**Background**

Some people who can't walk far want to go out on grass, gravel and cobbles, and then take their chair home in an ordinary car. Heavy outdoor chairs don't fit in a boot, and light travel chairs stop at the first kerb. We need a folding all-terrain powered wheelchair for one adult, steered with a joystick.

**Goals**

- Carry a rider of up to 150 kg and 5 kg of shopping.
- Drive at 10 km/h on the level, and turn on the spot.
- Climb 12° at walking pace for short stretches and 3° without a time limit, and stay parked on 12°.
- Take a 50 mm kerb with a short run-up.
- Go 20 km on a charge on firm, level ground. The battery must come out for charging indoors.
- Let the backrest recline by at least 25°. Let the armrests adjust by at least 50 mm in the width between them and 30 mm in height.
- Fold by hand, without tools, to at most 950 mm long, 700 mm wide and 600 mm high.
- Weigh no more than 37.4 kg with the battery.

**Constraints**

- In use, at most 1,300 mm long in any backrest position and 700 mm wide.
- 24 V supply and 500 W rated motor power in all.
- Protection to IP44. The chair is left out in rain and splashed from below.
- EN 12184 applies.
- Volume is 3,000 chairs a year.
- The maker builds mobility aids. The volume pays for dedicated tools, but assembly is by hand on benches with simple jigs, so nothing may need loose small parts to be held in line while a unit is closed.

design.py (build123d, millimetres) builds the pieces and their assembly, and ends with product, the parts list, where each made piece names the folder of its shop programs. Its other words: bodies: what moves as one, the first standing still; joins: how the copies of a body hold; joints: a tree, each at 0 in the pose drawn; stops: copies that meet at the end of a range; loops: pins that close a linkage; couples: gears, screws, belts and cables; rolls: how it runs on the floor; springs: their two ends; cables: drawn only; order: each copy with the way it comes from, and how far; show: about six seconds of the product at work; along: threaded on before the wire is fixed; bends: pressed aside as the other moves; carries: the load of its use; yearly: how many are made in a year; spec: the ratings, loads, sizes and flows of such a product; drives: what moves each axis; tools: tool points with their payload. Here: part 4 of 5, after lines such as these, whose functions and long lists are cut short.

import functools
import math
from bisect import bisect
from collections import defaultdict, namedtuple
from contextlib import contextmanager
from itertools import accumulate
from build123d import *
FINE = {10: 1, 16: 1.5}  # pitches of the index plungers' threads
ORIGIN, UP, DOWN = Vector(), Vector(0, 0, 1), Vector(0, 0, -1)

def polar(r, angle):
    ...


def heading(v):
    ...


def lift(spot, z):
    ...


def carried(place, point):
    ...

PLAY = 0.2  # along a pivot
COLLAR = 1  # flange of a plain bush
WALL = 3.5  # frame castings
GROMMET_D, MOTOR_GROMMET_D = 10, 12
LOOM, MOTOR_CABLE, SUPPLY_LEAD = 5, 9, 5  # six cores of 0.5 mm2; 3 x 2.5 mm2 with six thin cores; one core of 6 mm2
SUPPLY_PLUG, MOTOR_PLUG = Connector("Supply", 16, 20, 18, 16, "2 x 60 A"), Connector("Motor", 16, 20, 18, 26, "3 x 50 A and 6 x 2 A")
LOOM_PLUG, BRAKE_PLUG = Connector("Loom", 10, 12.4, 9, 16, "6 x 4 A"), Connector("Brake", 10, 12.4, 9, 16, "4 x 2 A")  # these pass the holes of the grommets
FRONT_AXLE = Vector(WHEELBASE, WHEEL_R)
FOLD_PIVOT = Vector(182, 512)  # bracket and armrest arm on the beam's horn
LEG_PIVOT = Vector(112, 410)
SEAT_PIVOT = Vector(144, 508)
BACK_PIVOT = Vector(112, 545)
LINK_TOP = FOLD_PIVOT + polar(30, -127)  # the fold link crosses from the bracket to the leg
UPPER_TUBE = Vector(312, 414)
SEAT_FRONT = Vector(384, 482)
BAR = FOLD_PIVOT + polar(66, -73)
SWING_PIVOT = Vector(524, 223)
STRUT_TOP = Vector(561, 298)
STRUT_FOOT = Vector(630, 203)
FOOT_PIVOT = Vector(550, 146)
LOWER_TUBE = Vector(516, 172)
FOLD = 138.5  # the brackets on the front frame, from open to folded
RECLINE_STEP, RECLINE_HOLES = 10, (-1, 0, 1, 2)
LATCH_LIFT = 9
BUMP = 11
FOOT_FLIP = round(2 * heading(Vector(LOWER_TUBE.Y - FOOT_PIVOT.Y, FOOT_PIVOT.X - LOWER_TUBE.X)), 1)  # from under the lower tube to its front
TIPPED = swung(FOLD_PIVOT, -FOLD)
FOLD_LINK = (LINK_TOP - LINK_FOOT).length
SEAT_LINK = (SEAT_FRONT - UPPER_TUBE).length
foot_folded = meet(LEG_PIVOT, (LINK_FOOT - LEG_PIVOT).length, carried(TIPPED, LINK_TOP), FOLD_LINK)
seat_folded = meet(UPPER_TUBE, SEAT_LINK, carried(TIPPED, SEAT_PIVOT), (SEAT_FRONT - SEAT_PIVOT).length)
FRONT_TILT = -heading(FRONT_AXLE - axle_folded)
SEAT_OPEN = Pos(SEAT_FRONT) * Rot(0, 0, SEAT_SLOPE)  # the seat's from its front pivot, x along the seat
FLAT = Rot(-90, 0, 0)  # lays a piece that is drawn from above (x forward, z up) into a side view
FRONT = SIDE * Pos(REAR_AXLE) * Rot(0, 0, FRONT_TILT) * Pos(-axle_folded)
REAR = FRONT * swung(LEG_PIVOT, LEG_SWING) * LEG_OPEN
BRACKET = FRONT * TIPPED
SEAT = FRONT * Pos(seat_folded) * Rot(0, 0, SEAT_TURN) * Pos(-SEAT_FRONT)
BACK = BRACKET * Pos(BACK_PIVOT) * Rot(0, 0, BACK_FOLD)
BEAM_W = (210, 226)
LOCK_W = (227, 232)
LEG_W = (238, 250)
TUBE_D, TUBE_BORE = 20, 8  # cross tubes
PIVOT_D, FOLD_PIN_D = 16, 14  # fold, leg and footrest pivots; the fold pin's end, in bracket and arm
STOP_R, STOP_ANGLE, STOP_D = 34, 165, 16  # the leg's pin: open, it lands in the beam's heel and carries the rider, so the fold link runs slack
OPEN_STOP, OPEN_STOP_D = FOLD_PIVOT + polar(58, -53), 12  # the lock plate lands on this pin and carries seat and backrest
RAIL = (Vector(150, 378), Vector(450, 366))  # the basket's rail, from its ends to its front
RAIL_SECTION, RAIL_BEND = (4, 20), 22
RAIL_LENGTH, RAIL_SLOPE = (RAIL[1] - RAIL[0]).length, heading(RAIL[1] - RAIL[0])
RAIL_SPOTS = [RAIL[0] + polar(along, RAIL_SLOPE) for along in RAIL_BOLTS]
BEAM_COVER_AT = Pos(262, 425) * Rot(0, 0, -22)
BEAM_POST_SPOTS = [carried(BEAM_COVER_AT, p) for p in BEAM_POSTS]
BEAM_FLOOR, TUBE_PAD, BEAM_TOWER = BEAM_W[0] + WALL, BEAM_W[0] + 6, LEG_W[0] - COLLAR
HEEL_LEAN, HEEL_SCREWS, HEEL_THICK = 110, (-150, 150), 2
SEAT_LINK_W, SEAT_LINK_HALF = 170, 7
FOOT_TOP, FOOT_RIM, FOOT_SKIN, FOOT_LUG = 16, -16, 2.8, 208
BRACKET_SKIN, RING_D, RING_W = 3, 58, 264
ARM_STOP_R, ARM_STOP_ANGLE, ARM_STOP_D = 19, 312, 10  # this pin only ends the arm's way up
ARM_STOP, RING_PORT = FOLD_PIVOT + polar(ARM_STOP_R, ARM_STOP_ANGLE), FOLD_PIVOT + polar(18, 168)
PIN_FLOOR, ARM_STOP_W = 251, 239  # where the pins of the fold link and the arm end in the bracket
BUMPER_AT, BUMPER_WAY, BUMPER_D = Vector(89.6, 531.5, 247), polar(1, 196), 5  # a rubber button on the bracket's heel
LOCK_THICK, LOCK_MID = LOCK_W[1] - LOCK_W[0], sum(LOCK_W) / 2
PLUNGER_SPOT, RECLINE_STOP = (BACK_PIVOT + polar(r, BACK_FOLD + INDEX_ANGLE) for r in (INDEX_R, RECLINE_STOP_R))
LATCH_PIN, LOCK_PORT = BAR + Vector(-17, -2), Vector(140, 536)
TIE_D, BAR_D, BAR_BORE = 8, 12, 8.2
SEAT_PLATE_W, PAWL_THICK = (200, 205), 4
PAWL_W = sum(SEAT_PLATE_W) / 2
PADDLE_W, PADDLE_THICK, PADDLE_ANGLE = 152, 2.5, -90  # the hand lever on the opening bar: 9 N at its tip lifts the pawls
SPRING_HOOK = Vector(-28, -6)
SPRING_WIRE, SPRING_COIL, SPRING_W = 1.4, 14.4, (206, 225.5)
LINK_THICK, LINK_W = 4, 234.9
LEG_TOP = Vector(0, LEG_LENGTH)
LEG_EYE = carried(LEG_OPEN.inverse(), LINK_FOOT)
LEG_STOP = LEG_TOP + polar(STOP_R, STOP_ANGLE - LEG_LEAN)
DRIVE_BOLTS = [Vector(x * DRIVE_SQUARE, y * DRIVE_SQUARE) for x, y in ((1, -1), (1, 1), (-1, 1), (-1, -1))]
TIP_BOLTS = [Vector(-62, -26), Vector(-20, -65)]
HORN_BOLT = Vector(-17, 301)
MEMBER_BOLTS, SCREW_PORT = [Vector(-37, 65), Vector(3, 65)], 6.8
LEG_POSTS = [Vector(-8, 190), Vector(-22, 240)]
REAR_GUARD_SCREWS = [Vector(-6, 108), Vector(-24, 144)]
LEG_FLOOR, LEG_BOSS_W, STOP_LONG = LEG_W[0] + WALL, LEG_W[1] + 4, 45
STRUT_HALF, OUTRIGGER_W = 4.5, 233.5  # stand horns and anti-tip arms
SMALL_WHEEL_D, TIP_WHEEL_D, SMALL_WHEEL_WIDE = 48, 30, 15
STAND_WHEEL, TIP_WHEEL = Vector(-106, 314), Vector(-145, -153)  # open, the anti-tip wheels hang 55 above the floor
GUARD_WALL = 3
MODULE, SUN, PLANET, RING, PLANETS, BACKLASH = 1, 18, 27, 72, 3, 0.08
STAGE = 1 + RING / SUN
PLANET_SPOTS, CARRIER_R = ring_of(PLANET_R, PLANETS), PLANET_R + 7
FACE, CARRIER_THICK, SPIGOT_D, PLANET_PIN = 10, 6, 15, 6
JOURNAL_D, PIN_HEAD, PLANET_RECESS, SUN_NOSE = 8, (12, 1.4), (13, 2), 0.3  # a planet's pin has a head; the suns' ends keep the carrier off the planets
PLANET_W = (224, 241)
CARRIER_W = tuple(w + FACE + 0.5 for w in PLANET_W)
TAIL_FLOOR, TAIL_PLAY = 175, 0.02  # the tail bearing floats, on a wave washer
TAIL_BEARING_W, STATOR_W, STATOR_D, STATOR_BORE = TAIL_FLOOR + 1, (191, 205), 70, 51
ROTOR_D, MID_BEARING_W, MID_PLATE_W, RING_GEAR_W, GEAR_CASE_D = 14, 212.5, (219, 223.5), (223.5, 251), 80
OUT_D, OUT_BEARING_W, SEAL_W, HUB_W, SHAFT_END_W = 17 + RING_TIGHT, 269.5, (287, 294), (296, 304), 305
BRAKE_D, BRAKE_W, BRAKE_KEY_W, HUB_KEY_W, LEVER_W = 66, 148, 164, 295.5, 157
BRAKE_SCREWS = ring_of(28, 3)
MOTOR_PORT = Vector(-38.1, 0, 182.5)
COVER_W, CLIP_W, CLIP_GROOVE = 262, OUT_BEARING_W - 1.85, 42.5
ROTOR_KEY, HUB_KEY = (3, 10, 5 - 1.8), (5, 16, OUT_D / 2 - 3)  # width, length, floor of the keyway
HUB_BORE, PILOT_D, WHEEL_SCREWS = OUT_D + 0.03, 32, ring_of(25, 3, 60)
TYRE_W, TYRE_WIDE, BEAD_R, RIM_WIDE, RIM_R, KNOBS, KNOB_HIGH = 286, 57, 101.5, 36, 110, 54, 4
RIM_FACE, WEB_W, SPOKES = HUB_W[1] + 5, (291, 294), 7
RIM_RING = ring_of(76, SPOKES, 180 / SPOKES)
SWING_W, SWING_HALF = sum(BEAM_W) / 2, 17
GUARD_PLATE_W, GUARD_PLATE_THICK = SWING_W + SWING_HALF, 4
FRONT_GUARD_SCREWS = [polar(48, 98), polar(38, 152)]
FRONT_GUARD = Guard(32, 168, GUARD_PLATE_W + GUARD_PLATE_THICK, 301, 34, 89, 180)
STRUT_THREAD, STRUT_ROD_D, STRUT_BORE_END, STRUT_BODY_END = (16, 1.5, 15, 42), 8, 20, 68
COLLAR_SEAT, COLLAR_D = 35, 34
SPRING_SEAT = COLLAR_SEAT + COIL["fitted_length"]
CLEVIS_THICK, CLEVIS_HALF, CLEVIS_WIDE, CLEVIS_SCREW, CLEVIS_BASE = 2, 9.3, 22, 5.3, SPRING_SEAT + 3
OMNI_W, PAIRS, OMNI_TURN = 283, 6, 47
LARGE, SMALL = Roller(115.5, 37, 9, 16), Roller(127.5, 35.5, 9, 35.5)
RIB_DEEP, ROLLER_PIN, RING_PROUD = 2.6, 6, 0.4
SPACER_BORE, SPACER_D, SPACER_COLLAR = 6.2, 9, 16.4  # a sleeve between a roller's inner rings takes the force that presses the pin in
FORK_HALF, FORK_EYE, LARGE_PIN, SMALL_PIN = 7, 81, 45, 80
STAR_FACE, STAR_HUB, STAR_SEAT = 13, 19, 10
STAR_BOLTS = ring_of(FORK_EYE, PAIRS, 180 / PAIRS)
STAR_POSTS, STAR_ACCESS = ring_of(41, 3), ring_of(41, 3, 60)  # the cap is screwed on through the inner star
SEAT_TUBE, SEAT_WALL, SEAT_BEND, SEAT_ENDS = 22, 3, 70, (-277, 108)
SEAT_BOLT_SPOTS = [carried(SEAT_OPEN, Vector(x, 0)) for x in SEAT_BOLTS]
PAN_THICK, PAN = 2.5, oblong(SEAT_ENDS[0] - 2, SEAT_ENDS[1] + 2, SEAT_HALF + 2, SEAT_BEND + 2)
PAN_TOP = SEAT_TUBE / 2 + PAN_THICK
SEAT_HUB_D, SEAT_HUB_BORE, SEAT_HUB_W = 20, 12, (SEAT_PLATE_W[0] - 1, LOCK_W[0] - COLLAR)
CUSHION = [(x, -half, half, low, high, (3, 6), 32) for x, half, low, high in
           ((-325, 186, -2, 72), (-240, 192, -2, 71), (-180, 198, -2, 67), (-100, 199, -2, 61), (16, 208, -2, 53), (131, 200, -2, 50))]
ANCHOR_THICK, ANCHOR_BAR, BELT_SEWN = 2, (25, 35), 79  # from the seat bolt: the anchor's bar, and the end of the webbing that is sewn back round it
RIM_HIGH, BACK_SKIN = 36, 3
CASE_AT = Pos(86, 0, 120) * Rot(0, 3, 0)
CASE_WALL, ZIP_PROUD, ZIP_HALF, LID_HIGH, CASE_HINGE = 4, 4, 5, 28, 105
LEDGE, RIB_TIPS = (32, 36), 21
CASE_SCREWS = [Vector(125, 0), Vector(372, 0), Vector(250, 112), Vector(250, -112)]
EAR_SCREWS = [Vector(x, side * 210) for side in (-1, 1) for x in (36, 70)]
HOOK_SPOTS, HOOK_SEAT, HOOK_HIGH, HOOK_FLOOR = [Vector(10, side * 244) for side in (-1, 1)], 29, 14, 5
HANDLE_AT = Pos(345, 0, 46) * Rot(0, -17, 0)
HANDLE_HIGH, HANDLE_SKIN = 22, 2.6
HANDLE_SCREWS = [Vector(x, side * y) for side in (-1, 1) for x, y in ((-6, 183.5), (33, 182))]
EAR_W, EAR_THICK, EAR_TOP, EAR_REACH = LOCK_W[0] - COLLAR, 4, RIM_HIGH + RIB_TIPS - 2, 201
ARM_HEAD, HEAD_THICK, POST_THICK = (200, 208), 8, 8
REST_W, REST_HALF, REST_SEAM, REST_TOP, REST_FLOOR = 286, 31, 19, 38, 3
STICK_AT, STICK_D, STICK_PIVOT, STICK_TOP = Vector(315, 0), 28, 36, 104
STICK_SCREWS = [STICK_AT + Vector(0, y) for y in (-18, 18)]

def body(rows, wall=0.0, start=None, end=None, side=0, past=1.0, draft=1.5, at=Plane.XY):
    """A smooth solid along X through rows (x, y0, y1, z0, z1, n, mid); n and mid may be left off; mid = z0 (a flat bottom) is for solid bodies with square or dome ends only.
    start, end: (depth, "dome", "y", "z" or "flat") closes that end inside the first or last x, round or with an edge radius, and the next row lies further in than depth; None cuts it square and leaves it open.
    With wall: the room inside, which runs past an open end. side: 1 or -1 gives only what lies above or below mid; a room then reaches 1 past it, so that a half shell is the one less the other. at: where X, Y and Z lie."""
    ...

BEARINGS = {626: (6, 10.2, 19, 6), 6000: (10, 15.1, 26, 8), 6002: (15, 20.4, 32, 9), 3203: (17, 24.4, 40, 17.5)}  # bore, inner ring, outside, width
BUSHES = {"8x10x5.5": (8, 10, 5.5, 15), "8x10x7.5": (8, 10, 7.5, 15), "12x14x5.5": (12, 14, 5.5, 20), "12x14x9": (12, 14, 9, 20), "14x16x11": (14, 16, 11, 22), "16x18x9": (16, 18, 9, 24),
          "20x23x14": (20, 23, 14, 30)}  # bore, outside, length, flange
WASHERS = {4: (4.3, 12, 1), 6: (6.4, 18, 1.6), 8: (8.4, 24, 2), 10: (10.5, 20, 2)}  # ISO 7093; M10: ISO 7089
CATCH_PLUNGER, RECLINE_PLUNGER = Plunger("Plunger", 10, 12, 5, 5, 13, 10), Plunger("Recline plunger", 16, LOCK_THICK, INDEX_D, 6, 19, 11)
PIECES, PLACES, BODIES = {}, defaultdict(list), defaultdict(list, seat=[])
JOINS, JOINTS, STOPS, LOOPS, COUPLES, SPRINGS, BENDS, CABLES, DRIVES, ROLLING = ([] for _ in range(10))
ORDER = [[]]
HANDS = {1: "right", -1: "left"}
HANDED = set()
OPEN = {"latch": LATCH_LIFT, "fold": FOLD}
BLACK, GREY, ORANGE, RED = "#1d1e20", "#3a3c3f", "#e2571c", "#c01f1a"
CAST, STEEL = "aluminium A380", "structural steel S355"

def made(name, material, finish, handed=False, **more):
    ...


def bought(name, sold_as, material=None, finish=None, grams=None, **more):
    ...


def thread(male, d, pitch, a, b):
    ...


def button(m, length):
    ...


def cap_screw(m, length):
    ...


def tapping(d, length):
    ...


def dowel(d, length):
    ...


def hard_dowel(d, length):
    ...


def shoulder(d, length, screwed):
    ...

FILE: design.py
def bush(size):
    bore, d, length, flange = BUSHES[size]
    if length < 6:  # the short ones carry the fold link and the backrest
        return bought(f"Bush {size}", f"flanged wrapped composite bush {bore} x {d} x {length}, flange {flange}", "mild steel strip with sintered bronze and PTFE lining", "bronze", round(0.24 * bore, 1))
    if bore == FOLD_PIN_D:  # the arms' friction hinges
        return bought(f"Bush {size}", f"flanged plain bush {bore} x {d} x {length}, flange {flange}, solid bronze", "phosphor bronze", "bronze")
    return bought(f"Bush {size}", f"flanged plain bush {bore} x {d} x {length}, flange {flange}, plastic", "filled pa6 with solid lubricant", "dark grey plastic")


def washer(m):
    _, d, thick = WASHERS[m]
    if m == 10:
        return bought("Washer M10", "ISO7089 M10")
    return bought(f"Washer M{m}", f"large or penny washer ISO7093 M{m}, {d} x {thick}, zinc steel", "zinc steel", "zinc steel")


def key(wide, length):
    return bought(f"Key {wide}x{length}", f"round-ended feather key {wide} x {length}, C45", "steel C45", "steel")


GROMMET = {d: bought(f"Grommet {d}", f"slit push-in sleeve grommet, hole {hole}, grips cable {d}", "rubber", "black rubber") for d, hole in ((MOTOR_CABLE, MOTOR_GROMMET_D), (LOOM, GROMMET_D))}
bought("Long grommet", f"slit push-in sleeve grommet, hole {GROMMET_D}, {HEAD_THICK} long, grips cable {LOOM}", "rubber", "black rubber")
for size, weight in ((SUPPLY_PLUG, 10), (MOTOR_PLUG, 12), (LOOM_PLUG, 2), (BRAKE_PLUG, 2)):
    bought(f"{size.name} socket", f"keyed snap-in panel socket with gasket and tails, hole {size.hole}, {size.poles}, IP66", "PA6, copper", "black plastic", weight)
    bought(f"{size.name} plug", f"keyed push-in cable plug with seal, {size.plug} across, {size.poles}, IP66", "TPU, copper", "black rubber", weight)
LOCK_NUT = bought("Lock nut M6", "ISO7040 M6")
bought("Thin nut M10x1", "ISO4035 M10x1", finish="blackened steel")
for size, weights in ((CATCH_PLUNGER, (8, 6)), (RECLINE_PLUNGER, (17, 16))):
    sold_as = f"mini index plunger M{size.m}x{FINE[size.m]}, pin {size.pin}, travel {size.travel}, with rest position"
    bought(f"{size.name} body", sold_as, "steel", "blackened steel", weights[0], threads=[thread(True, size.m, FINE[size.m], 0, -size.thread)])
    bought(f"{size.name} pin", sold_as, "hardened steel, nylon knob", "black plastic", weights[1])
for part, weight in (("inner", 32), ("outer", 64)):
    for number in (6000, 6002):
        bought(f"Bearing {number} {part}", f"BEARING {number}")
    bought(f"Bearing 3203 {part}", "double-row angular contact ball bearing 3203-2RS, 17 x 40 x 17.5, C0 8.8 kN", "bearing steel 100Cr6", "steel", weight)


def step(copies, way=None, travel=40, **more):
    ORDER[-1].append({"put": list(copies), **({"from": list(way), "travel": travel} if way else {}), **more})


@contextmanager
def group(name, way=None, travel=60, **more):
    """What is built aside, and then put in as one."""
    ORDER.append([])
    yield
    steps = ORDER.pop()
    ORDER[0].append({"group": name, "steps": steps})
    step(["@" + name], way, travel, **more)


def join(kind, copy, *others):
    JOINS.extend([copy, other, kind] for other in others)


def stop(joint, at, a, b):
    STOPS.append({"joint": joint, "at": at, "between": [a, b]})


class Link:
    """A body, the frame that its pieces are drawn in, and its hand: on the left, z is mirrored."""

    def __init__(self, body, frame, hand=1):
        self.body, self.frame, self.hand = body, frame, hand

    def mirror(self, v):
        return Vector(v.X, v.Y, v.Z * self.hand)

    def point(self, spot, z=None):
        return list(carried(self.frame, self.mirror(Vector(spot) if z is None else lift(spot, z))))

    def way(self, v):
        return Vector(self.point(v)) - self.frame.position

    def place(self, where, flat=False):
        plane = Plane(where)
        return self.frame * Location(Plane(self.mirror(plane.origin), self.mirror(plane.x_dir), self.mirror(plane.z_dir) * (self.hand if flat else 1)))

    def within(self, where, body=None):
        """A frame for pieces that are the same on both sides."""
        return Link(body or self.body, self.place(where))

    def part(self, body):
        return Link(body, self.frame, self.hand)

    def lay(self, name, where=Location(), flat=False):
        full = f"{name} {HANDS[self.hand]}" if name in HANDED else name
        PLACES[full].append(self.place(where, flat or name in HANDED))
        BODIES[self.body].append(f"{full}-{len(PLACES[full])}")
        return BODIES[self.body][-1]

    def put(self, name, where=Location(), way=UP, travel=40, flat=False, **more):
        copy = self.lay(name, where, flat)
        step([copy], way and self.way(way), travel, **more)
        return copy

    def fit(self, name, spots, z, way=UP, travel=None):
        """Screws, bushes, pins or nuts that stand at z and come from that way."""
        copies = [self.lay(name, facing(lift(p, z), way)) for p in spots]
        step(copies, self.way(way), travel or 20)
        return copies

    def press(self, name, spot, z, way, into, travel=None, kind="press"):
        copy, = self.fit(name, [spot], z, way, travel)
        join(kind, copy, into)
        return copy

    def hinge(self, name, body, at, z=0, axis=UP, **more):
        """On both sides a positive angle is anticlockwise in the side view."""
        JOINTS.append({"name": name, "type": "hinge", "on": self.body, "moves": body, "at": self.point(at, z), "axis": list(self.way(axis) * self.hand), **more})

    def slide(self, name, body, axis, travel, at=ORIGIN, **more):
        JOINTS.append({"name": name, "type": "slide", "on": self.body, "moves": body, "at": self.point(at), "axis": list(self.way(axis)), "range": [0, travel], **more})

    def loop(self, body, at, z):
        LOOPS.append({"between": [body, self.body], "at": self.point(at, z), "axis": list(self.way(UP))})

    def run(self, *points):
        """Points of a cable, each with its direction."""
        return [[self.body, self.point(at), list(self.way(Vector(way).normalized()))] for at, way in points]


def facing(at, way):
    return Location(Plane(at, x_dir=(0, 1, 0) if abs(way.X) > 0.9 else Vector(1, 0, 0) - way * way.X, z_dir=way))


def bearing(size, outer, inner, at, way, travel=20):
    """A ball bearing, with its rings on two bodies; at: the middle of its leading face."""
    rings = [outer.lay(f"Bearing {size} outer", facing(at, way)), inner.lay(f"Bearing {size} inner", facing(at, way))]
    step(rings, outer.way(way), travel)
    return rings


def plunger(link, size, name, at, way):
    """An index plunger through a wall; at: the end of its thread."""
    seat, knob = at + way * size.thread, link.part(name)
    copies = [link.lay(f"{size.name} body", facing(seat, way)), knob.lay(f"{size.name} pin", facing(seat, way))]
    step(copies, link.way(way), 25)
    link.slide(name, name, way, size.travel, seat, holds_by=copies)
    return copies[1]


def socket(link, size, at, way, wall):
    """A panel socket, snapped into a wall; gives what its plug needs."""
    copy = link.put(f"{size.name} socket", facing(at, way), way, 12)
    join("snap", copy, wall)
    return at, way, copy


def plug(link, size, at, way, into):
    join("press", link.put(f"{size.name} plug", facing(at, way), way, 8), into)


def cable(d, *runs, finish="black rubber"):
    CABLES.append({"d": d, "finish": finish, "through": [p for run in runs for p in run]})


def copies(name, piece):
    return [place * piece for place in PLACES[name]]

# ---- Front frame
made("Beam", CAST, f"{BLACK} paint", handed=True)
made("Beam cover", "ABS", f"{BLACK} plastic", handed=True)
made("Upper tube", "aluminium 6061-T6", f"{BLACK} paint")
made("Lower tube", "aluminium 6061-T6", f"{BLACK} paint")
made("Heel plate", "aluminium 5052-H32", f"{BLACK} paint")
made("Seat link", CAST, f"{ORANGE} paint")
made("Basket rail", "aluminium 6061-T4", f"{ORANGE} paint")
made("Footrest", CAST, f"{GREY} paint")
bought("Basket", "sewn mesh basket for 5 kg, 410 x 150 x 150, hook-and-loop hem on three sides", "fabric", f"{GREY} fabric", 90, flexible=True)

front = {hand: Link("front frame", FRONT, hand) for hand in HANDS}
beam, open_stop, seat_link = {}, {}, {}


def build_beam(hand):
    side = front[hand]
    with group(f"{HANDS[hand]} beam", side.way(UP), 60):
        beam[hand] = side.put("Beam")
        for spot, size, outer in ((FOLD_PIVOT, "16x18x9", BEAM_W[1]), (LEG_PIVOT, "16x18x9", BEAM_TOWER), (SWING_PIVOT, "12x14x9", BEAM_W[1]),
                                  (STRUT_TOP, "8x10x7.5", BEAM_W[1])):
            side.press(bush(size), spot, outer, UP, beam[hand])
            side.press(bush(size), spot, BEAM_W[0], DOWN, beam[hand])
        open_stop[hand] = side.press(hard_dowel(OPEN_STOP_D, 20), OPEN_STOP, LOCK_W[1] - 20.3, UP, beam[hand], kind="glue")


build_beam(1)
front[1].put("Upper tube", Pos(UPPER_TUBE), DOWN)
lower_tube = front[1].put("Lower tube", Pos(LOWER_TUBE) * Rot(0, 0, HEEL_LEAN), DOWN)
front[1].fit(button(10, 25), [UPPER_TUBE, LOWER_TUBE], TUBE_PAD, UP, 40)

for hand, name in HANDS.items():
    link = Link(f"{name} seat link", FRONT * Pos(UPPER_TUBE) * Rot(0, 0, heading(seat_folded - UPPER_TUBE)), hand)
    with group(link.body, front[1].way(DOWN), 420):
        seat_link[hand] = link.put("Seat link", Pos(0, 0, SEAT_LINK_W), flat=True)
        link.press(bush("20x23x14"), ORIGIN, SEAT_LINK_W + SEAT_LINK_HALF, UP, seat_link[hand])
        link.press(bush("8x10x7.5"), (SEAT_LINK, 0), SEAT_LINK_W + SEAT_LINK_HALF, UP, seat_link[hand])
        link.press(bush("8x10x7.5"), (SEAT_LINK, 0), SEAT_LINK_W - SEAT_LINK_HALF, DOWN, seat_link[hand])
    front[hand].loop(link.body, UPPER_TUBE, SEAT_LINK_W)
build_beam(-1)
front[-1].fit(button(10, 25), [UPPER_TUBE, LOWER_TUBE], TUBE_PAD, UP, 40)
heel_frame = front[1].within(Pos(LOWER_TUBE) * Rot(0, 0, HEEL_LEAN) * FLAT)
heel_frame.put("Heel plate", Pos(0, 0, (TUBE_D + HEEL_THICK) / 2))
heel_frame.fit(button(5, 8), [(0, y) for y in HEEL_SCREWS], TUBE_D / 2 + HEEL_THICK)
for side in front.values():
    side.put("Beam cover", BEAM_COVER_AT * Pos(0, 0, BEAM_W[1]))
    side.fit(tapping(3.5, 16), BEAM_POST_SPOTS, BEAM_TOWER - 3, DOWN, 45)
rail_frame = Pos(RAIL[0]) * Rot(0, 0, RAIL_SLOPE)
with group("basket", front[1].way(Vector(0, -1)), 260):
    rail = front[1].put("Basket rail", rail_frame * FLAT)
    join("glue", front[1].put("Basket", rail_frame, None, in_place="tied"), rail)  # hook-and-loop tape, which opens again
for side in front.values():
    side.fit(button(6, 16), RAIL_SPOTS, BEAM_W[0] - RAIL_SECTION[0], DOWN)

# ---- Latch, legs and brackets
made("Bracket", CAST, f"{GREY} paint", handed=True)
made("Lock plate", STEEL, "black zinc", handed=True)
made("Fold pin", "alloy steel 42CrMo4", "blackened steel")
made("Tie rod", "steel C45", "blackened steel")
made("Opening bar", STEEL, f"{BLACK} paint")
made("Pawl", STEEL, "#5a1f28 paint")
made("Release paddle", STEEL, "#5a1f28 paint")
made("Fold link", "alloy steel 42CrMo4", "zinc steel")
made("Leg", CAST, f"{BLACK} paint", handed=True)
made("Leg cover", "ABS", f"{GREY} plastic", handed=True)
made("Rear mudguard", "PP", f"{BLACK} plastic", handed=True)
made("Stand horn", CAST, f"{GREY} paint")
made("Anti-tip arm", CAST, f"{GREY} paint")
made("Cross member", "aluminium 6063-T6", f"{BLACK} paint")
bought("Countersunk screw M5x16", "ISO10642 M5x16")
bought("Bumper", "push-in rubber bumper 10 x 5, hole 5", "rubber", "black rubber")
bought("Link pin", "hardened and ground pin 8 e7 x 24", "bearing steel 100Cr6", "steel")
for m in (8, 10):
    bought(f"Lock nut M{m}", f"ISO7040 M{m}")
bought("Small wheel", "polyurethane wheel 48 x 15, plain bore 8, 60 kg", "PA6", f"{BLACK} plastic", 24)
bought("Tip wheel", "solid nylon wheel 30 x 15, plain bore 8, 60 kg", "PA6", f"{BLACK} plastic", 10)
HANDED.add("Latch spring")
for name in HANDS.values():
    bought(f"Latch spring {name}", f"torsion spring, wire 1.4, 16 outside, 13 turns, {name} hand, 0.2 N m fitted", "spring steel", "stainless steel", 4)

bracket = {hand: Link("brackets", BRACKET, hand) for hand in HANDS}
rear = {hand: Link("rear frame", REAR, hand) for hand in HANDS}
pawl, latch_pin, lock_plate, leg, stop_pin, arm_seat, arm_stop, recline_stop = ({} for _ in range(8))
with group("latch", Vector(0, -1, 0), 160):
    with group("bar"):
        bar = bracket[1].part("latch").put("Opening bar", Pos(BAR))
        for hand, side in bracket.items():
            pawl[hand] = side.part("latch").put("Pawl", Pos(lift(BAR, PAWL_W)), flat=True)
            join("weld", pawl[hand], bar)  # TIG
        lever = bracket[1].within(Pos(lift(BAR, PADDLE_W)) * Rot(0, 0, PADDLE_ANGLE) * FLAT, "latch")
        join("weld", lever.put("Release paddle", Pos(0, 0, (BAR_D + PADDLE_THICK) / 2)), bar)
    bracket[1].put("Tie rod", Pos(BAR), UP, 470)
    for hand, side in bracket.items():
        spring = side.part("latch").put("Latch spring", Pos(BAR))
        SPRINGS.append({"copy": spring, "from": ["brackets", side.point(LATCH_PIN + Vector(0, 3.2), SPRING_W[1])], "to": ["latch", side.point(BAR + SPRING_HOOK, PAWL_W)]})
        with group(f"{HANDS[hand]} lock plate", side.way(UP), 40):
            lock_plate[hand] = side.put("Lock plate", Pos(0, 0, LOCK_MID))
            latch_pin[hand] = side.press(dowel(5, 32), LATCH_PIN, LOCK_W[1], DOWN, lock_plate[hand])
            side.press(GROMMET[LOOM], LOCK_PORT, LOCK_W[1], UP, lock_plate[hand])
        side.fit("Countersunk screw M5x16", [BAR], LOCK_W[1] - 0.1)
bracket[1].hinge("latch", "latch", BAR, range=[0, LATCH_LIFT])
stop("latch", LATCH_LIFT, pawl[1], latch_pin[1])


def small_wheel(side, name, at, piece="Small wheel"):
    inner = OUTRIGGER_W - STRUT_HALF
    side.part(name).put(piece, facing(lift(at, inner - PLAY / 2), DOWN), DOWN, 20)
    side.fit(shoulder(8, SMALL_WHEEL_WIDE, 9), [at], inner, DOWN, 28)
    side.hinge(name, name, at, inner - SMALL_WHEEL_WIDE / 2)


for hand, name in HANDS.items():
    side = rear[hand]
    link = Link(f"{name} fold link", FRONT * Pos(foot_folded) * Rot(0, 0, heading(carried(TIPPED, LINK_TOP) - foot_folded)), hand)
    with group(f"{name} leg", side.way(UP), 70):
        leg[hand] = side.put("Leg")
        horn = side.put("Stand horn", Pos(0, 0, OUTRIGGER_W), DOWN, flat=True)
        stop_pin[hand] = side.press(hard_dowel(STOP_D, STOP_LONG), LEG_STOP, BEAM_W[0] + STOP_LONG, DOWN, leg[hand], 30, "glue")
        join("glue", stop_pin[hand], horn)
        side.fit(button(6, 12), [HORN_BOLT], LEG_FLOOR)
        side.press(shoulder(PIVOT_D, 45, 16), LEG_TOP, BEAM_W[0] - COLLAR - PLAY, UP, leg[hand], 70, "glue")  # its shoulder runs right through the leg
        side.put("Leg cover", Pos(0, 0, LEG_W[1]))
        side.fit(tapping(3.5, 16), LEG_POSTS, LEG_W[0], DOWN)
        side.put("Rear mudguard")
        side.fit(button(5, 12), REAR_GUARD_SCREWS, LEG_W[1] + GUARD_WALL)
        with group(link.body, side.way(DOWN)):
            copy = link.put("Fold link", Pos(0, 0, LINK_W), flat=True)
            link.press(bush("8x10x5.5"), (FOLD_LINK, 0), LINK_W + LINK_THICK / 2, UP, copy)
        side.fit(shoulder(12, 5, 14), [LEG_EYE], LEG_W[0], DOWN, 25)
    side.fit(washer(10), [LEG_TOP], BEAM_W[0] - COLLAR - PLAY, DOWN)
    side.fit("Lock nut M10", [LEG_TOP], BEAM_W[0] - COLLAR - PLAY - WASHERS[10][2], DOWN)
    bracket[hand].hinge(link.body, link.body, LINK_TOP, LINK_W)
    side.loop(link.body, LEG_EYE, LINK_W)
rear[1].put("Cross member", way=Vector(-1, 0), travel=80)
for hand, name in HANDS.items():
    side = rear[hand]
    side.fit(button(8, 20), MEMBER_BOLTS, LEG_FLOOR, UP, 30)
    side.put("Anti-tip arm", Pos(0, 0, OUTRIGGER_W), Vector(-1, 0), 120, flat=True)
    side.fit(button(8, 20), TIP_BOLTS, OUTRIGGER_W - STRUT_HALF, DOWN, 25)
    small_wheel(side, f"{name} stand wheel", STAND_WHEEL)
    small_wheel(side, f"{name} anti-tip wheel", TIP_WHEEL, "Tip wheel")
    side = bracket[hand]
    with group(f"{name} bracket", side.way(UP), 50):
        copy = arm_seat[hand] = side.put("Bracket")
        side.press("Link pin", LINK_TOP, PIN_FLOOR, DOWN, copy, kind="glue")
        arm_stop[hand] = side.press(hard_dowel(ARM_STOP_D, 35), ARM_STOP, ARM_STOP_W, UP, copy, 30, "glue")
        side.press(GROMMET[LOOM], RING_PORT, RING_W - WALL, DOWN, copy)
        side.press("Bumper", BUMPER_AT, BUMPER_AT.Z, BUMPER_WAY, copy, 8)
    join("glue", side.put("Fold pin", Pos(FOLD_PIVOT), DOWN, 100), copy)
front[1].hinge("legs", "rear frame", LEG_PIVOT)  # like the links and the seat pivot, it follows the fold through the loops
stop("fold", 0, stop_pin[1], beam[1])
stop("fold", FOLD, stop_pin[1], beam[1])
stop("fold", FOLD, lock_plate[1], open_stop[1])

# ---- Drives and rear wheels
GEAR_STEEL, SHAFT_STEEL = "case-hardening steel 16MnCr5", "alloy steel 42CrMo4"
made("Motor housing", CAST, f"{BLACK} paint")
made("Gear cover", CAST, f"{BLACK} paint")
made("Mid plate", "aluminium 6061-T6", "aluminium")
made("Rotor shaft", GEAR_STEEL, "steel")
made("Sun gear", GEAR_STEEL, "steel")
made("Planet gear", GEAR_STEEL, "steel")
made("Planet pin", GEAR_STEEL, "steel")
made("Ring gear", SHAFT_STEEL, "steel")
made("Planet carrier", STEEL, "steel")
made("Output shaft", SHAFT_STEEL, "steel")
made("Wheel hub", SHAFT_STEEL, "zinc steel")
made("Brake cap", "TPU", f"{BLACK} rubber")
made("Rear rim", CAST, f"{BLACK} paint")
made("Rear cap", "ABS", f"{GREY} plastic")
MOTOR = "frameless brushless motor 70 x 14, 24 V 250 W, 0.54 N m rated, 1.9 N m peak, 4785 rpm, Hall sensors, thermistor"
bought("Stator stack", MOTOR, "laminated silicon steel", "steel", 135)
bought("Stator windings", MOTOR, "copper, potted", "copper", 105)
bought("Hall board", MOTOR, "glass-epoxy board", "green plastic", 3)
bought("Rotor", MOTOR, "steel with neodymium magnets", "nickel", 170)
BRAKE = "spring-applied wheelchair brake 2 N m, 24 V 10 W, bore 10, 66 x 24, with release lever and switch"
bought("Brake body", BRAKE, "mild steel S235", "blackened steel", 330)
bought("Brake armature", BRAKE, "mild steel S235", "steel", 45)
bought("Brake disc", BRAKE, "steel hub, aluminium disc with linings", "dark grey plastic", 30)
bought("Brake lever", BRAKE, "steel, nylon grip", f"{RED} plastic", 9)
bought("Planet bush", "wrapped composite bush 8 x 10 x 8", "mild steel strip with sintered bronze and PTFE lining", "bronze", 1.7)
bought("Wave washer", "bearing preload wave washer 21 x 25.7 x 0.25, 2.5 high when free, 40 N fitted", "spring steel", "blackened steel", 0.3, flexible=True)
bought("Circlip", "bore circlip DIN 472 40 x 1.75, groove 42.5 x 1.85", "spring steel", "blackened steel", 5, flexible=True)
bought("Shaft seal", "rotary shaft seal 25 x 35 x 7, type A, nbr", "rubber NBR", "black rubber", 6)
TYRE = "pneumatic tyre 12 1/2 x 2 1/4 (57-203), knobbly, with inner tube, 90 kg"
bought("Rear tyre", TYRE, "rubber", "#2a2a29 rubber", 520)
bought("Inner tube", TYRE, "butyl rubber", "black rubber", 120, flexible=True)


def planet_stage(carrier, plate_copy, stage):
    """The pins and planets of a carrier; gives the planets."""
    w, out = PLANET_W[stage], []
    for k, spot in enumerate(PLANET_SPOTS):
        planet = carrier.part(f"{carrier.body} planet {k + 1}")
        with group(planet.body, carrier.way(DOWN), 20):
            out.append((planet.body, planet.put("Planet gear", Pos(lift(spot, w)) * Rot(0, 0, heading(spot)))))
            planet.press("Planet bush", spot, w + PLANET_RECESS[1], UP, out[-1][1])
        join("press", carrier.put("Planet pin", Pos(lift(spot, w)), DOWN, 20), plate_copy)
        carrier.hinge(planet.body, planet.body, spot, w + FACE / 2)
    return out


drive = {}
for hand, name in HANDS.items():
    case = drive[hand] = rear[hand].within(Location())
    rotor, carrier, wheel = (case.part(f"{name} {part}") for part in ("rotor", "carrier", "wheel"))
    with group(f"{name} drive", case.way(UP), 100):
        housing = case.put("Motor housing")
        case.put("Wave washer", Pos(0, 0, TAIL_FLOOR), travel=90)
        stator = [case.lay(part) for part in ("Stator stack", "Stator windings", "Hall board")]
        step(stator, case.way(UP), 80)
        join("glue", stator[0], housing)
        with group(rotor.body, case.way(UP), 110):
            shaft = rotor.put("Rotor shaft")
            mid = case.put("Mid plate", way=DOWN, travel=80)
            front_rings = bearing(6002, case, rotor, UP * (MID_BEARING_W + 9), DOWN, 80)
            magnets = rotor.put("Rotor", way=DOWN, travel=70)
            tail = bearing(6000, case, rotor, UP * (TAIL_BEARING_W + 8), DOWN, 40)
        join("glue", magnets, shaft)
        join("press", shaft, tail[1], front_rings[1])
        join("press", mid, front_rings[0])
        ring_gear = case.put("Ring gear")
        join("press", housing, ring_gear)  # the ring gear is knurled
        with group(carrier.body, case.way(UP), 40):
            sun = carrier.put("Sun gear", Pos(0, 0, CARRIER_W[0]))
            carrier_plate = carrier.put("Planet carrier", Pos(0, 0, CARRIER_W[0] + CARRIER_THICK / 2), DOWN, 20)
            join("press", carrier_plate, sun)  # on its hardened knurl
            first = planet_stage(carrier, carrier_plate, 0)
        with group(f"{name} output", case.way(UP), 30):
            cover = case.put("Gear cover")  # on liquid gasket, over lifetime grease
            rings = bearing(3203, case, wheel, UP * SEAL_W[0], DOWN, 40)
            case.put("Circlip", Pos(0, 0, OUT_BEARING_W - 1.75), DOWN, 25)
            with group(f"{name} output shaft", case.way(DOWN), 60):
                output = wheel.put("Output shaft")
                second = planet_stage(wheel, output, 1)
            case.press("Shaft seal", ORIGIN, SEAL_W[0], UP, cover)
            join("press", wheel.put(key(*HUB_KEY[:2]), Pos(HUB_KEY[2], 0, HUB_KEY_W), Vector(1, 0), 3), output)
            wheel.put("Wheel hub")
            wheel.fit(washer(8), [ORIGIN], SHAFT_END_W + 0.5)
            wheel.fit(button(8, 16), [ORIGIN], SHAFT_END_W + 2.5)
        join("press", cover, rings[0])
        join("press", output, rings[1])
    case.fit(cap_screw(6, 25), DRIVE_BOLTS, COVER_W, UP, 30)
    join("press", case.put(GROMMET[MOTOR_CABLE], facing(MOTOR_PORT, Vector(-1, 0)), Vector(-1, 0), 10), housing)
    join("press", rotor.put(key(*ROTOR_KEY[:2]), Pos(ROTOR_KEY[2], 0, BRAKE_KEY_W), Vector(1, 0), 8), shaft)
    lever = case.part(f"{name} brake lever")
    brake = [case.lay("Brake body"), case.lay("Brake armature"), rotor.lay("Brake disc"), lever.lay("Brake lever", Location(Plane((13 - BRAKE_D / 2, 0, LEVER_W), (0, 0, -1), (-1, 0, 0))))]
    step(brake, case.way(DOWN), 30)
    case.fit(cap_screw(4, 30), BRAKE_SCREWS, BRAKE_W, DOWN, 32)
    join("press", case.put("Brake cap", way=None, path=[list(case.way(DOWN) * 12), list(rear[hand].way(Vector(0, -250)))]), brake[0])
    case.hinge(lever.body, lever.body, (-BRAKE_D / 2, 0), LEVER_W, Vector(1, 0), range=[0, 60], holds_by=[brake[3], brake[0]])  # by the cam inside the brake
    with group(wheel.body, case.way(UP), 60):
        wheel.put("Rear rim")
        tyre = [wheel.lay(part, Pos(0, 0, TYRE_W)) for part in ("Rear tyre", "Inner tube")]
        step(tyre, case.way(UP), 60)  # levered over the flange, with the far bead in the well
    wheel.fit(button(6, 12), WHEEL_SCREWS, RIM_FACE)
    wheel.put("Rear cap")
    for spots in (RIM_RING[:4], RIM_RING[3:4], RIM_RING[5:2:-1]):
        moves = [DOWN * 25, *(b - a for a, b in zip(spots, spots[1:])), DOWN * 125, Vector(-100, 0)]
        wheel.put(tapping(3.5, 16), facing(lift(spots[0], WEB_W[0]), DOWN), None, path=[list(case.way(move)) for move in moves])

    for link in (rotor, carrier, wheel):
        rear[hand].hinge(link.body, link.body, ORIGIN, TYRE_W if link is wheel else PLANET_W[0])
    spin = hand * RING / PLANET
    COUPLES += [{"follows": carrier.body, "drive": wheel.body, "ratio": STAGE, "between": [sun, second[0][1]], "planet": True},
                {"follows": rotor.body, "drive": carrier.body, "ratio": STAGE, "between": [shaft, first[0][1]], "planet": True}]
    COUPLES += [{"follows": planet, "drive": link.body, "ratio": -spin, "between": [copy, ring_gear], "planet": True} for link, stage in ((carrier, first), (wheel, second)) for planet, copy in stage]
    DRIVES.append({"joint": wheel.body, "by": [stator[0], magnets], "rated": 12.6, "peak": 40.5, "speed": 1148, "brake": True})
    ROLLING.append([wheel.body, tyre[0]])

# ---- Front suspension and roller wheels
made("Swing arm", CAST, f"{ORANGE} paint")
made("Guard plate", STEEL, f"{BLACK} paint")
made("Front mudguard", "PP", f"{BLACK} plastic", handed=True)
made("Strut body", "steel C45", "blackened steel", threads=[thread(True, *STRUT_THREAD)])
made("Strut rod", "steel C45", "chrome")
made("Spring collar", "aluminium 6061-T6", "black anodised aluminium", threads=[thread(False, *STRUT_THREAD[:2], COLLAR_SEAT - 7, COLLAR_SEAT + 3)])
made("Strut spring", "spring steel", f"{RED} paint")
made("Spring seat", "mild steel S235", "black zinc")
made("Strut clevis", "mild steel S235", "black zinc")
made("Roller fork", SHAFT_STEEL, "zinc steel")
made("Carrier star", CAST, f"{BLACK} paint")
made("Front cap", "ABS", f"{GREY} plastic")
made("Front axle", SHAFT_STEEL, "blackened steel")
for size in ("Large", "Small"):
    made(f"{size} core", "PA6-GF30", f"{BLACK} plastic")
    made(f"{size} tread", "TPU", "#4a4946 rubber")
bought("Buffer", "rubber bump stop 18 x 10, bore 8", "rubber NR", "black rubber")
bought("Bearing spacer", "spacer sleeve 15.3 x 20 x 20 with two collars 26.6, steel, turned to order", "mild steel S235", "zinc steel")
for size, shape in (("Large", LARGE), ("Small", SMALL)):
    bought(f"{size} roller spacer", f"spacer sleeve {SPACER_BORE} x {SPACER_D} x {2 * (shape.seat - BEARINGS[626][3]):g} with two collars {SPACER_COLLAR}, aluminium, turned to order", "aluminium 6061-T6", "aluminium")
for part in ("inner", "outer"):
    bought(f"Bearing 626 {part}", "ball bearing 626-2RS, 6 x 19 x 6, with a shim 0.4 bonded to its inner ring", "bearing steel 100Cr6", "steel", 2.4 if part == "inner" else 6)


def roller(wheel, size, shape, angle, name, way, travel):
    """One roller, with its bearings and their spacer; gives its tread and the inner rings."""
    frame = wheel.within(Rot(0, 0, angle) * Pos(shape.axis, 0) * FLAT)
    body = frame.part(name)
    with group(name, wheel.way(way), travel):
        core_copy = body.put(f"{size} core")
        tread_copy = body.put(f"{size} tread", travel=80)
        first = bearing(626, body, frame, UP * (shape.seat - 6), UP, 30)
        frame.put(f"{size} roller spacer", way=DOWN, travel=80)  # its collars keep it in line, until the roller's pin lifts them clear of the core
        outers, inners = zip(first, bearing(626, body, frame, DOWN * (shape.seat - 6), DOWN, 30))
        if shape is LARGE:  # the anvil bears on the first inner ring, and through the spacer on the second
            join("press", *frame.fit(dowel(ROLLER_PIN, LARGE_PIN), [ORIGIN], LARGE_PIN / 2, DOWN, 70), *inners)
    join("overmould", tread_copy, core_copy)
    join("press", core_copy, *outers)
    frame.hinge(name, name, ORIGIN)
    return tread_copy, inners


def fork(wheel, k, way, travel):
    angle = 360 * (k + 0.5) / PAIRS
    with group(f"{wheel.body} fork {k + 1}", wheel.way(way), travel):
        copy = wheel.put("Roller fork", Rot(0, 0, angle))
        tread_copy, inners = roller(wheel, "Small", SMALL, angle, f"{wheel.body} small roller {k + 1}", polar(1, angle), 40)
        pin = wheel.within(Rot(0, 0, angle) * Pos(SMALL.axis, 0) * FLAT).press(dowel(ROLLER_PIN, SMALL_PIN), ORIGIN, -SMALL_PIN / 2, UP, copy, 90)
    join("press", pin, *inners)
    return tread_copy


for hand, name in HANDS.items():
    side, swing = front[hand], front[hand].part(f"{name} swing arm")
    with group(swing.body, side.way(polar(1, -20)), 80):
        arm = swing.put("Swing arm", Pos(0, 0, SWING_W), flat=True)
        swing.put("Guard plate", Pos(0, 0, GUARD_PLATE_W + GUARD_PLATE_THICK / 2), flat=True)
    swing.fit(shoulder(12, 34, 14), [SWING_PIVOT], SWING_W - SWING_HALF, UP, 55)
    swing.fit(washer(8), [SWING_PIVOT], SWING_W - SWING_HALF, DOWN)
    swing.fit("Lock nut M8", [SWING_PIVOT], SWING_W - SWING_HALF - WASHERS[8][2], DOWN)
    line = polar(1, heading(STRUT_TOP - STRUT_FOOT))
    lower = swing.within(Location(Plane(lift(STRUT_FOOT, SWING_W), polar(1, heading(line) - 90), line)), f"{name} strut")
    upper = lower.part(f"{name} strut rod")
    with group(lower.body, path=[list(side.way(polar(45, heading(line) - 90)))]):
        strut_body = lower.put("Strut body")
        collar = lower.put("Spring collar", travel=50)
        spring = lower.put("Strut spring", Pos(0, 0, COLLAR_SEAT))
        with group(upper.body, lower.way(UP), 60):
            rod_copy = upper.put("Strut rod")
            buffer = upper.put("Buffer", way=DOWN, travel=60)
            join("press", buffer, rod_copy)
            upper.put("Spring seat")
            upper.put("Strut clevis")
            upper.fit(button(5, 16), [ORIGIN], CLEVIS_BASE + CLEVIS_THICK, UP, 40)
    eye = CLEVIS_HALF + CLEVIS_THICK
    swing.fit(shoulder(8, 38, 9), [STRUT_FOOT], SWING_W - SWING_HALF, UP, 50)
    swing.fit(LOCK_NUT, [STRUT_FOOT], SWING_W - SWING_HALF, DOWN)
    side.part(upper.body).fit(shoulder(8, 23, 9), [STRUT_TOP], SWING_W - eye, UP, 40)
    side.part(upper.body).fit(LOCK_NUT, [STRUT_TOP], SWING_W - eye, DOWN)
    swing.put("Front mudguard", Pos(FRONT_AXLE), travel=80)
    for part, above in ((washer(4), 0), (button(4, 8), 1)):
        swing.fit(part, [FRONT_AXLE + p for p in FRONT_GUARD_SCREWS], FRONT_GUARD.w0 + GUARD_WALL + above)
    side.hinge(swing.body, swing.body, SWING_PIVOT, SWING_W, range=[0, BUMP])
    swing.hinge(lower.body, lower.body, STRUT_FOOT, SWING_W)
    JOINTS.append({"name": upper.body, "type": "slide", "on": lower.body, "moves": upper.body, "at": lower.point(UP * STRUT_BODY_END), "axis": list(lower.way(DOWN))})
    side.loop(upper.body, STRUT_TOP, SWING_W)
    stop(swing.body, 0, arm, beam[hand])
    stop(swing.body, BUMP, strut_body, buffer)
    SPRINGS.append({"copy": spring, "from": [lower.body, lower.point(UP * COLLAR_SEAT)], "to": [upper.body, upper.point(UP * SPRING_SEAT)]})

    wheel = swing.within(Pos(lift(FRONT_AXLE, OMNI_W)) * Rot(0, 0, OMNI_TURN - FRONT_TILT), f"{name} front wheel")
    axle, treads = wheel.part(swing.body), []
    with group(wheel.body, wheel.way(UP), 90):
        with group(f"{wheel.body} ring"):
            for half in (0, PAIRS // 2):  # two half rings, pushed together along their last two pins
                with group(f"{wheel.body} half {half + 1}", wheel.way(polar(1, 360 * half / PAIRS + 90)), 60):
                    for k in range(half, half + PAIRS // 2):
                        along = polar(1, 360 * k / PAIRS + 90)
                        treads.append(roller(wheel, "Large", LARGE, 360 * k / PAIRS, f"{wheel.body} large roller {k + 1}", along, 40)[0])
                        treads.append(fork(wheel, k, along, 40))
        for end in (UP, DOWN):
            with group(f"{wheel.body} {'outer' if end is UP else 'inner'} star", wheel.way(end), 50):
                star = wheel.put("Carrier star", Rot(0, 0, 0 if end is UP else 60) * facing(ORIGIN, end))
                join("press", bearing(6002, wheel, axle, end * STAR_SEAT, end)[0], star)
            if end is UP:
                axle.put("Bearing spacer", way=DOWN)
        wheel.fit(button(6, 35), STAR_BOLTS, STAR_FACE, UP, 45)
        wheel.fit(LOCK_NUT, STAR_BOLTS, -STAR_FACE, DOWN)
        swing.within(Pos(FRONT_AXLE)).put("Front axle", way=DOWN, travel=50)
        axle.fit(washer(8), [ORIGIN], STAR_HUB)
        axle.fit(button(8, 16), [ORIGIN], STAR_HUB + 2)
        wheel.put("Front cap")
        wheel.fit(tapping(3.5, 16), STAR_POSTS, STAR_FACE - 3, DOWN, 45)
    swing.fit(washer(8), [FRONT_AXLE], SWING_W - SWING_HALF, DOWN)
    swing.fit(button(8, 16), [FRONT_AXLE], SWING_W - SWING_HALF - 2, DOWN)  # with the footrest folded up, this one screw frees the wheel
    swing.hinge(wheel.body, wheel.body, FRONT_AXLE, OMNI_W)
    ROLLING.append([wheel.body, *treads])

foot = front[1].part("footrest")
with group(foot.body, foot.way(Vector(0, -1)), 60):
    footrest = foot.put("Footrest", Pos(FOOT_PIVOT) * FLAT)
    for side in front.values():
        side.part(foot.body).press(bush("16x18x9"), FOOT_PIVOT, FOOT_LUG, UP, footrest)
for side in front.values():
    side.fit(shoulder(PIVOT_D, 12, 16), [FOOT_PIVOT], BEAM_W[0], DOWN, 30)
front[1].hinge(foot.body, foot.body, FOOT_PIVOT, range=[0, FOOT_FLIP], after=OPEN)
for end in (0, FOOT_FLIP):
    stop(foot.body, end, footrest, lower_tube)

# ---- Seat and backrest
FABRIC = "#29292b fabric"  # cushions, pads and case are each drawn as one piece with their cloth or leather cover
made("Seat tube", "aluminium 6061-T4", f"{BLACK} paint")
made("Seat pan", "aluminium 5052-H32", f"{BLACK} paint")
made("Seat plate", STEEL, f"{BLACK} paint")
made("Seat hub", "mild steel S235", f"{BLACK} paint")
made("Seat cushion", "foam", FABRIC)
made("Backrest", CAST, f"{GREY} paint")
made("Back ear", STEEL, f"{BLACK} paint", handed=True)
made("Back pad", "foam", FABRIC)
made("Handle", CAST, "#2f3033 paint")
made("Reflector", "acrylic", "white plastic")
made("Bag hook", "PA6-GF30", f"{BLACK} plastic")
made("Case base", "foam", "#353537 fabric")
made("Case lid", "foam", "#353537 fabric")
BELT = "two-part lap belt, webbing 48, with buckle and slider, each half sewn round a steel anchor plate, hole 6, 3 kN"
bought("Lap belt", BELT, "fabric", "#303032 fabric", 70, flexible=True)
bought("Belt buckle", BELT, "fabric", "#303032 fabric", 90, flexible=True)
bought("Belt anchor", BELT, "steel C45", "black zinc")
bought("Cushion zip", "two zip sliders with wire pulls", "zinc", "blackened steel", 1.3)
bought("Case zip", "reflective coil zip 8 with two sliders", "fabric", "#e6e6e2 fabric", 30, flexible=True)
bought("Case hinge", "binding tape 10, piped", "fabric", f"{BLACK} fabric", 6, flexible=True)
bought("Zip tag", "webbing zip pull", "fabric", "#d8362a fabric", 1, flexible=True)

seat = {hand: Link("seat", SEAT, hand) for hand in HANDS}
seat_top = seat[1].within(SEAT_OPEN * FLAT)
seat_plate = {}
with group("seat", path=[list(seat[1].way(polar(10, -22))), list(seat[1].way(polar(12, 30))), [0, 0, 150]]):
    with group("seat frame"):
        tubes = [side.put("Seat tube", SEAT_OPEN * FLAT, flat=True) for side in seat.values()]
        join("weld", tubes[0], tubes[1])  # TIG
        pan = seat_top.put("Seat pan", Pos(0, 0, PAN_TOP - PAN_THICK / 2))
        join("weld", pan, *tubes)
    for hand, side in seat.items():
        with group(f"{HANDS[hand]} seat plate", side.way(UP)):
            seat_plate[hand] = side.put("Seat plate", Pos(0, 0, PAWL_W), flat=True)
            hub = side.put("Seat hub", Pos(SEAT_PIVOT))
            join("weld", hub, seat_plate[hand])
            side.press(bush("12x14x9"), SEAT_PIVOT, SEAT_HUB_W[1], UP, hub)
            side.press(bush("12x14x9"), SEAT_PIVOT, SEAT_HUB_W[0], DOWN, hub)
        anchor = side.lay("Belt anchor", Pos(lift(SEAT_BOLT_SPOTS[1], SEAT_PLATE_W[1] + ANCHOR_THICK / 2)) * Rot(0, 0, 90), flat=True)
        step([anchor, seat[1].lay("Lap belt" if hand > 0 else "Belt buckle")], side.way(UP), 60)
        for spot, length, w in zip(SEAT_BOLT_SPOTS, (35, 40), (SEAT_PLATE_W[1], SEAT_PLATE_W[1] + ANCHOR_THICK)):
            side.fit(button(6, length), [spot], w, UP, 45)
        side.fit(LOCK_NUT, SEAT_BOLT_SPOTS, SEAT_PLATE_W[0] - SEAT_TUBE, DOWN)
for hand, side in seat.items():
    side.part("brackets").fit(shoulder(12, 29, 16), [SEAT_PIVOT], LOCK_W[0], DOWN, 50)
    side.fit(shoulder(8, 38, 9), [SEAT_FRONT], SEAT_PLATE_W[0] - 38 - PLAY, UP, 50)
    side.fit(LOCK_NUT, [SEAT_FRONT], SEAT_PLATE_W[0] - 38 - PLAY, DOWN, 70)
    side.hinge(f"{HANDS[hand]} seat link", f"{HANDS[hand]} seat link", SEAT_FRONT, SEAT_LINK_W)
cushion = seat_top.put("Seat cushion", Pos(0, 0, PAN_TOP), travel=100)
join("glue", cushion, pan)  # hook-and-loop tape, which opens again
join("glue", seat_top.put("Cushion zip", Pos(CUSHION[0][0] + 0.6, 0, PAN_TOP + CUSHION[0][6]), Vector(-1, 0), 10), cushion)  # they run on the zip of its cover
seat[1].hinge("seat pivot", "brackets", SEAT_PIVOT)
bracket[1].hinge("fold", "front frame", FOLD_PIVOT, axis=DOWN, range=[0, FOLD], after={"latch": LATCH_LIFT}, holds_by=[pawl[1], seat_plate[1]])
stop("latch", 0, pawl[1], seat_plate[1])

back = {hand: Link("backrest", BACK, hand) for hand in HANDS}
shell, ear, recline_pin = back[1].within(Pos(0, RIM_HIGH) * FLAT), {}, {}
grip, case = shell.within(HANDLE_AT), shell.within(CASE_AT)
with group("backrest", UP, 120):
    backrest = shell.put("Backrest")
    for hand, side in back.items():
        with group(f"{HANDS[hand]} ear", shell.way(DOWN), 70):
            ear[hand] = side.put("Back ear")
            side.press(bush("12x14x5.5"), ORIGIN, EAR_W, UP, ear[hand])
    shell.fit(button(6, 12), EAR_SCREWS, RIB_TIPS - 2 - EAR_THICK, DOWN)
    with group("handle", grip.way(UP)):
        handle = grip.put("Handle")
        join("glue", grip.put("Reflector", Pos(0, 0, HANDLE_HIGH - 1)), handle)
    grip.fit(button(5, 12), HANDLE_SCREWS, 5, UP, 35)
    shell.fit("Bag hook", HOOK_SPOTS, HOOK_SEAT)
    shell.fit(button(5, 16), HOOK_SPOTS, HOOK_SEAT + HOOK_FLOOR, UP, 40)
    base = case.put("Case base")
    shell.fit(washer(4), CASE_SCREWS, LEDGE[1] + CASE_WALL - 1, UP, 90)  # they squeeze the foam by a quarter
    shell.fit(button(4, 8), CASE_SCREWS, LEDGE[1] + CASE_WALL, UP, 90)
    lid = case.put("Case lid")
    zipper, tape, tag = (case.put(part, way=None, in_place="tied") for part in ("Case zip", "Case hinge", "Zip tag"))
    for band in (zipper, tape):
        join("sew", band, base, lid)
    join("sew", tag, zipper)
    join("glue", shell.put("Back pad", way=DOWN, travel=60), backrest)  # hook-and-loop tape, which opens again
for hand, side in bracket.items():
    side.fit(shoulder(12, 6, 16), [BACK_PIVOT], LOCK_W[0], DOWN, 23)
    recline_stop[hand], = side.fit(cap_screw(5, 5), [RECLINE_STOP], LOCK_W[0], DOWN, 10)
    recline_pin[hand] = plunger(side, RECLINE_PLUNGER, f"{HANDS[hand]} recline pin", lift(PLUNGER_SPOT, LOCK_W[0]), UP)

RECLINE = [RECLINE_STEP * RECLINE_HOLES[0], RECLINE_STEP * RECLINE_HOLES[-1]]
UNLOCKED = {f"{name} recline pin": RECLINE_PLUNGER.travel for name in HANDS.values()}
bracket[1].hinge("recline", "backrest", BACK_PIVOT, range=RECLINE, after={**OPEN, **UNLOCKED}, holds_by=[recline_pin[1], ear[1]])
for end in RECLINE:
    stop("recline", end, ear[1], recline_stop[1])

# ---- Arms, armrests and pods
made("Arm", CAST, "#2b2c2f paint", handed=True)
made("Arm post", STEEL, f"{BLACK} paint")
made("Arm head", STEEL, f"{BLACK} paint")
made("Arm lid", "ABS", f"{BLACK} plastic")
made("Arm cap", "TPU", f"{BLACK} rubber")
made("Armrest base", CAST, "#2b2c2f paint")
made("Armrest top", "PC-ABS", "#303135 plastic")
made("Armrest pad", "foam", "#b2622f plastic")
made("Pod strap", STEEL, f"{BLACK} paint")
for part in ("Stick pod bottom", "Stick pod top", "Lamp pod bottom", "Lamp pod top"):
    made(part, "PC-ABS", "#252629 plastic")
made("Pod gasket", "rubber EPDM", "black rubber")
made("Display window", "acrylic", "#1b2236 plastic")
made("Keypad", "silicone", "#55575b rubber")
made("USB flap", "TPU", f"{GREY} rubber")
made("Key board", "FR4", "green plastic")
bought("Disc spring", "stack of four disc springs DIN 2093 A, 28 x 14.2 x 1.5, in series, 2400 N fitted", "spring steel 51CrV4", "blackened steel", 21.6)
bought("Shim", "shim ring DIN 988 14 x 20 x 1, hardened", "spring steel", "steel")
bought("Thumb screw", "knurled thumb screw M5 x 16, with collar, head 20 x 11.5", "stainless steel 303", "blackened steel", 17, threads=[thread(True, 5, 0.8, 0, -16)])
JOYSTICK = "two-axis Hall joystick 5 V, sprung to centre, 18 degrees, with gaiter and flange gasket, IP66"
bought("Joystick base", JOYSTICK, "PA6-GF30", "black plastic", 40, threads=[thread(False, 3, 0.5, lift(p - STICK_AT, REST_TOP), lift(p - STICK_AT, REST_TOP + 3.5)) for p in STICK_SCREWS])
bought("Joystick lever", JOYSTICK, "steel, nylon knob", "#333336 plastic", 16)
bought("Joystick gaiter", JOYSTICK, "rubber", "black rubber", 4)
bought("Lamp", "sealed push-in LED head lamp 10 mm, 24 V 1 W", "PC", "white plastic", 3)
bought("Speaker", "waterproof voice speaker 20 mm, 8 ohm 0.5 W", "steel", "black plastic", 3)
bought("USB module", "USB-A and USB-C charger module, 24 V in, 5 V 2 A, with touch switch for the lamp", "PC", "black plastic", 10)
bought("Charge socket", "push-in DC charging socket 5.5 x 2.5, 30 V 5 A, with drive-inhibit contact", "PA6", "black plastic", 4)

arm, arm_head, rest = {}, {}, {}
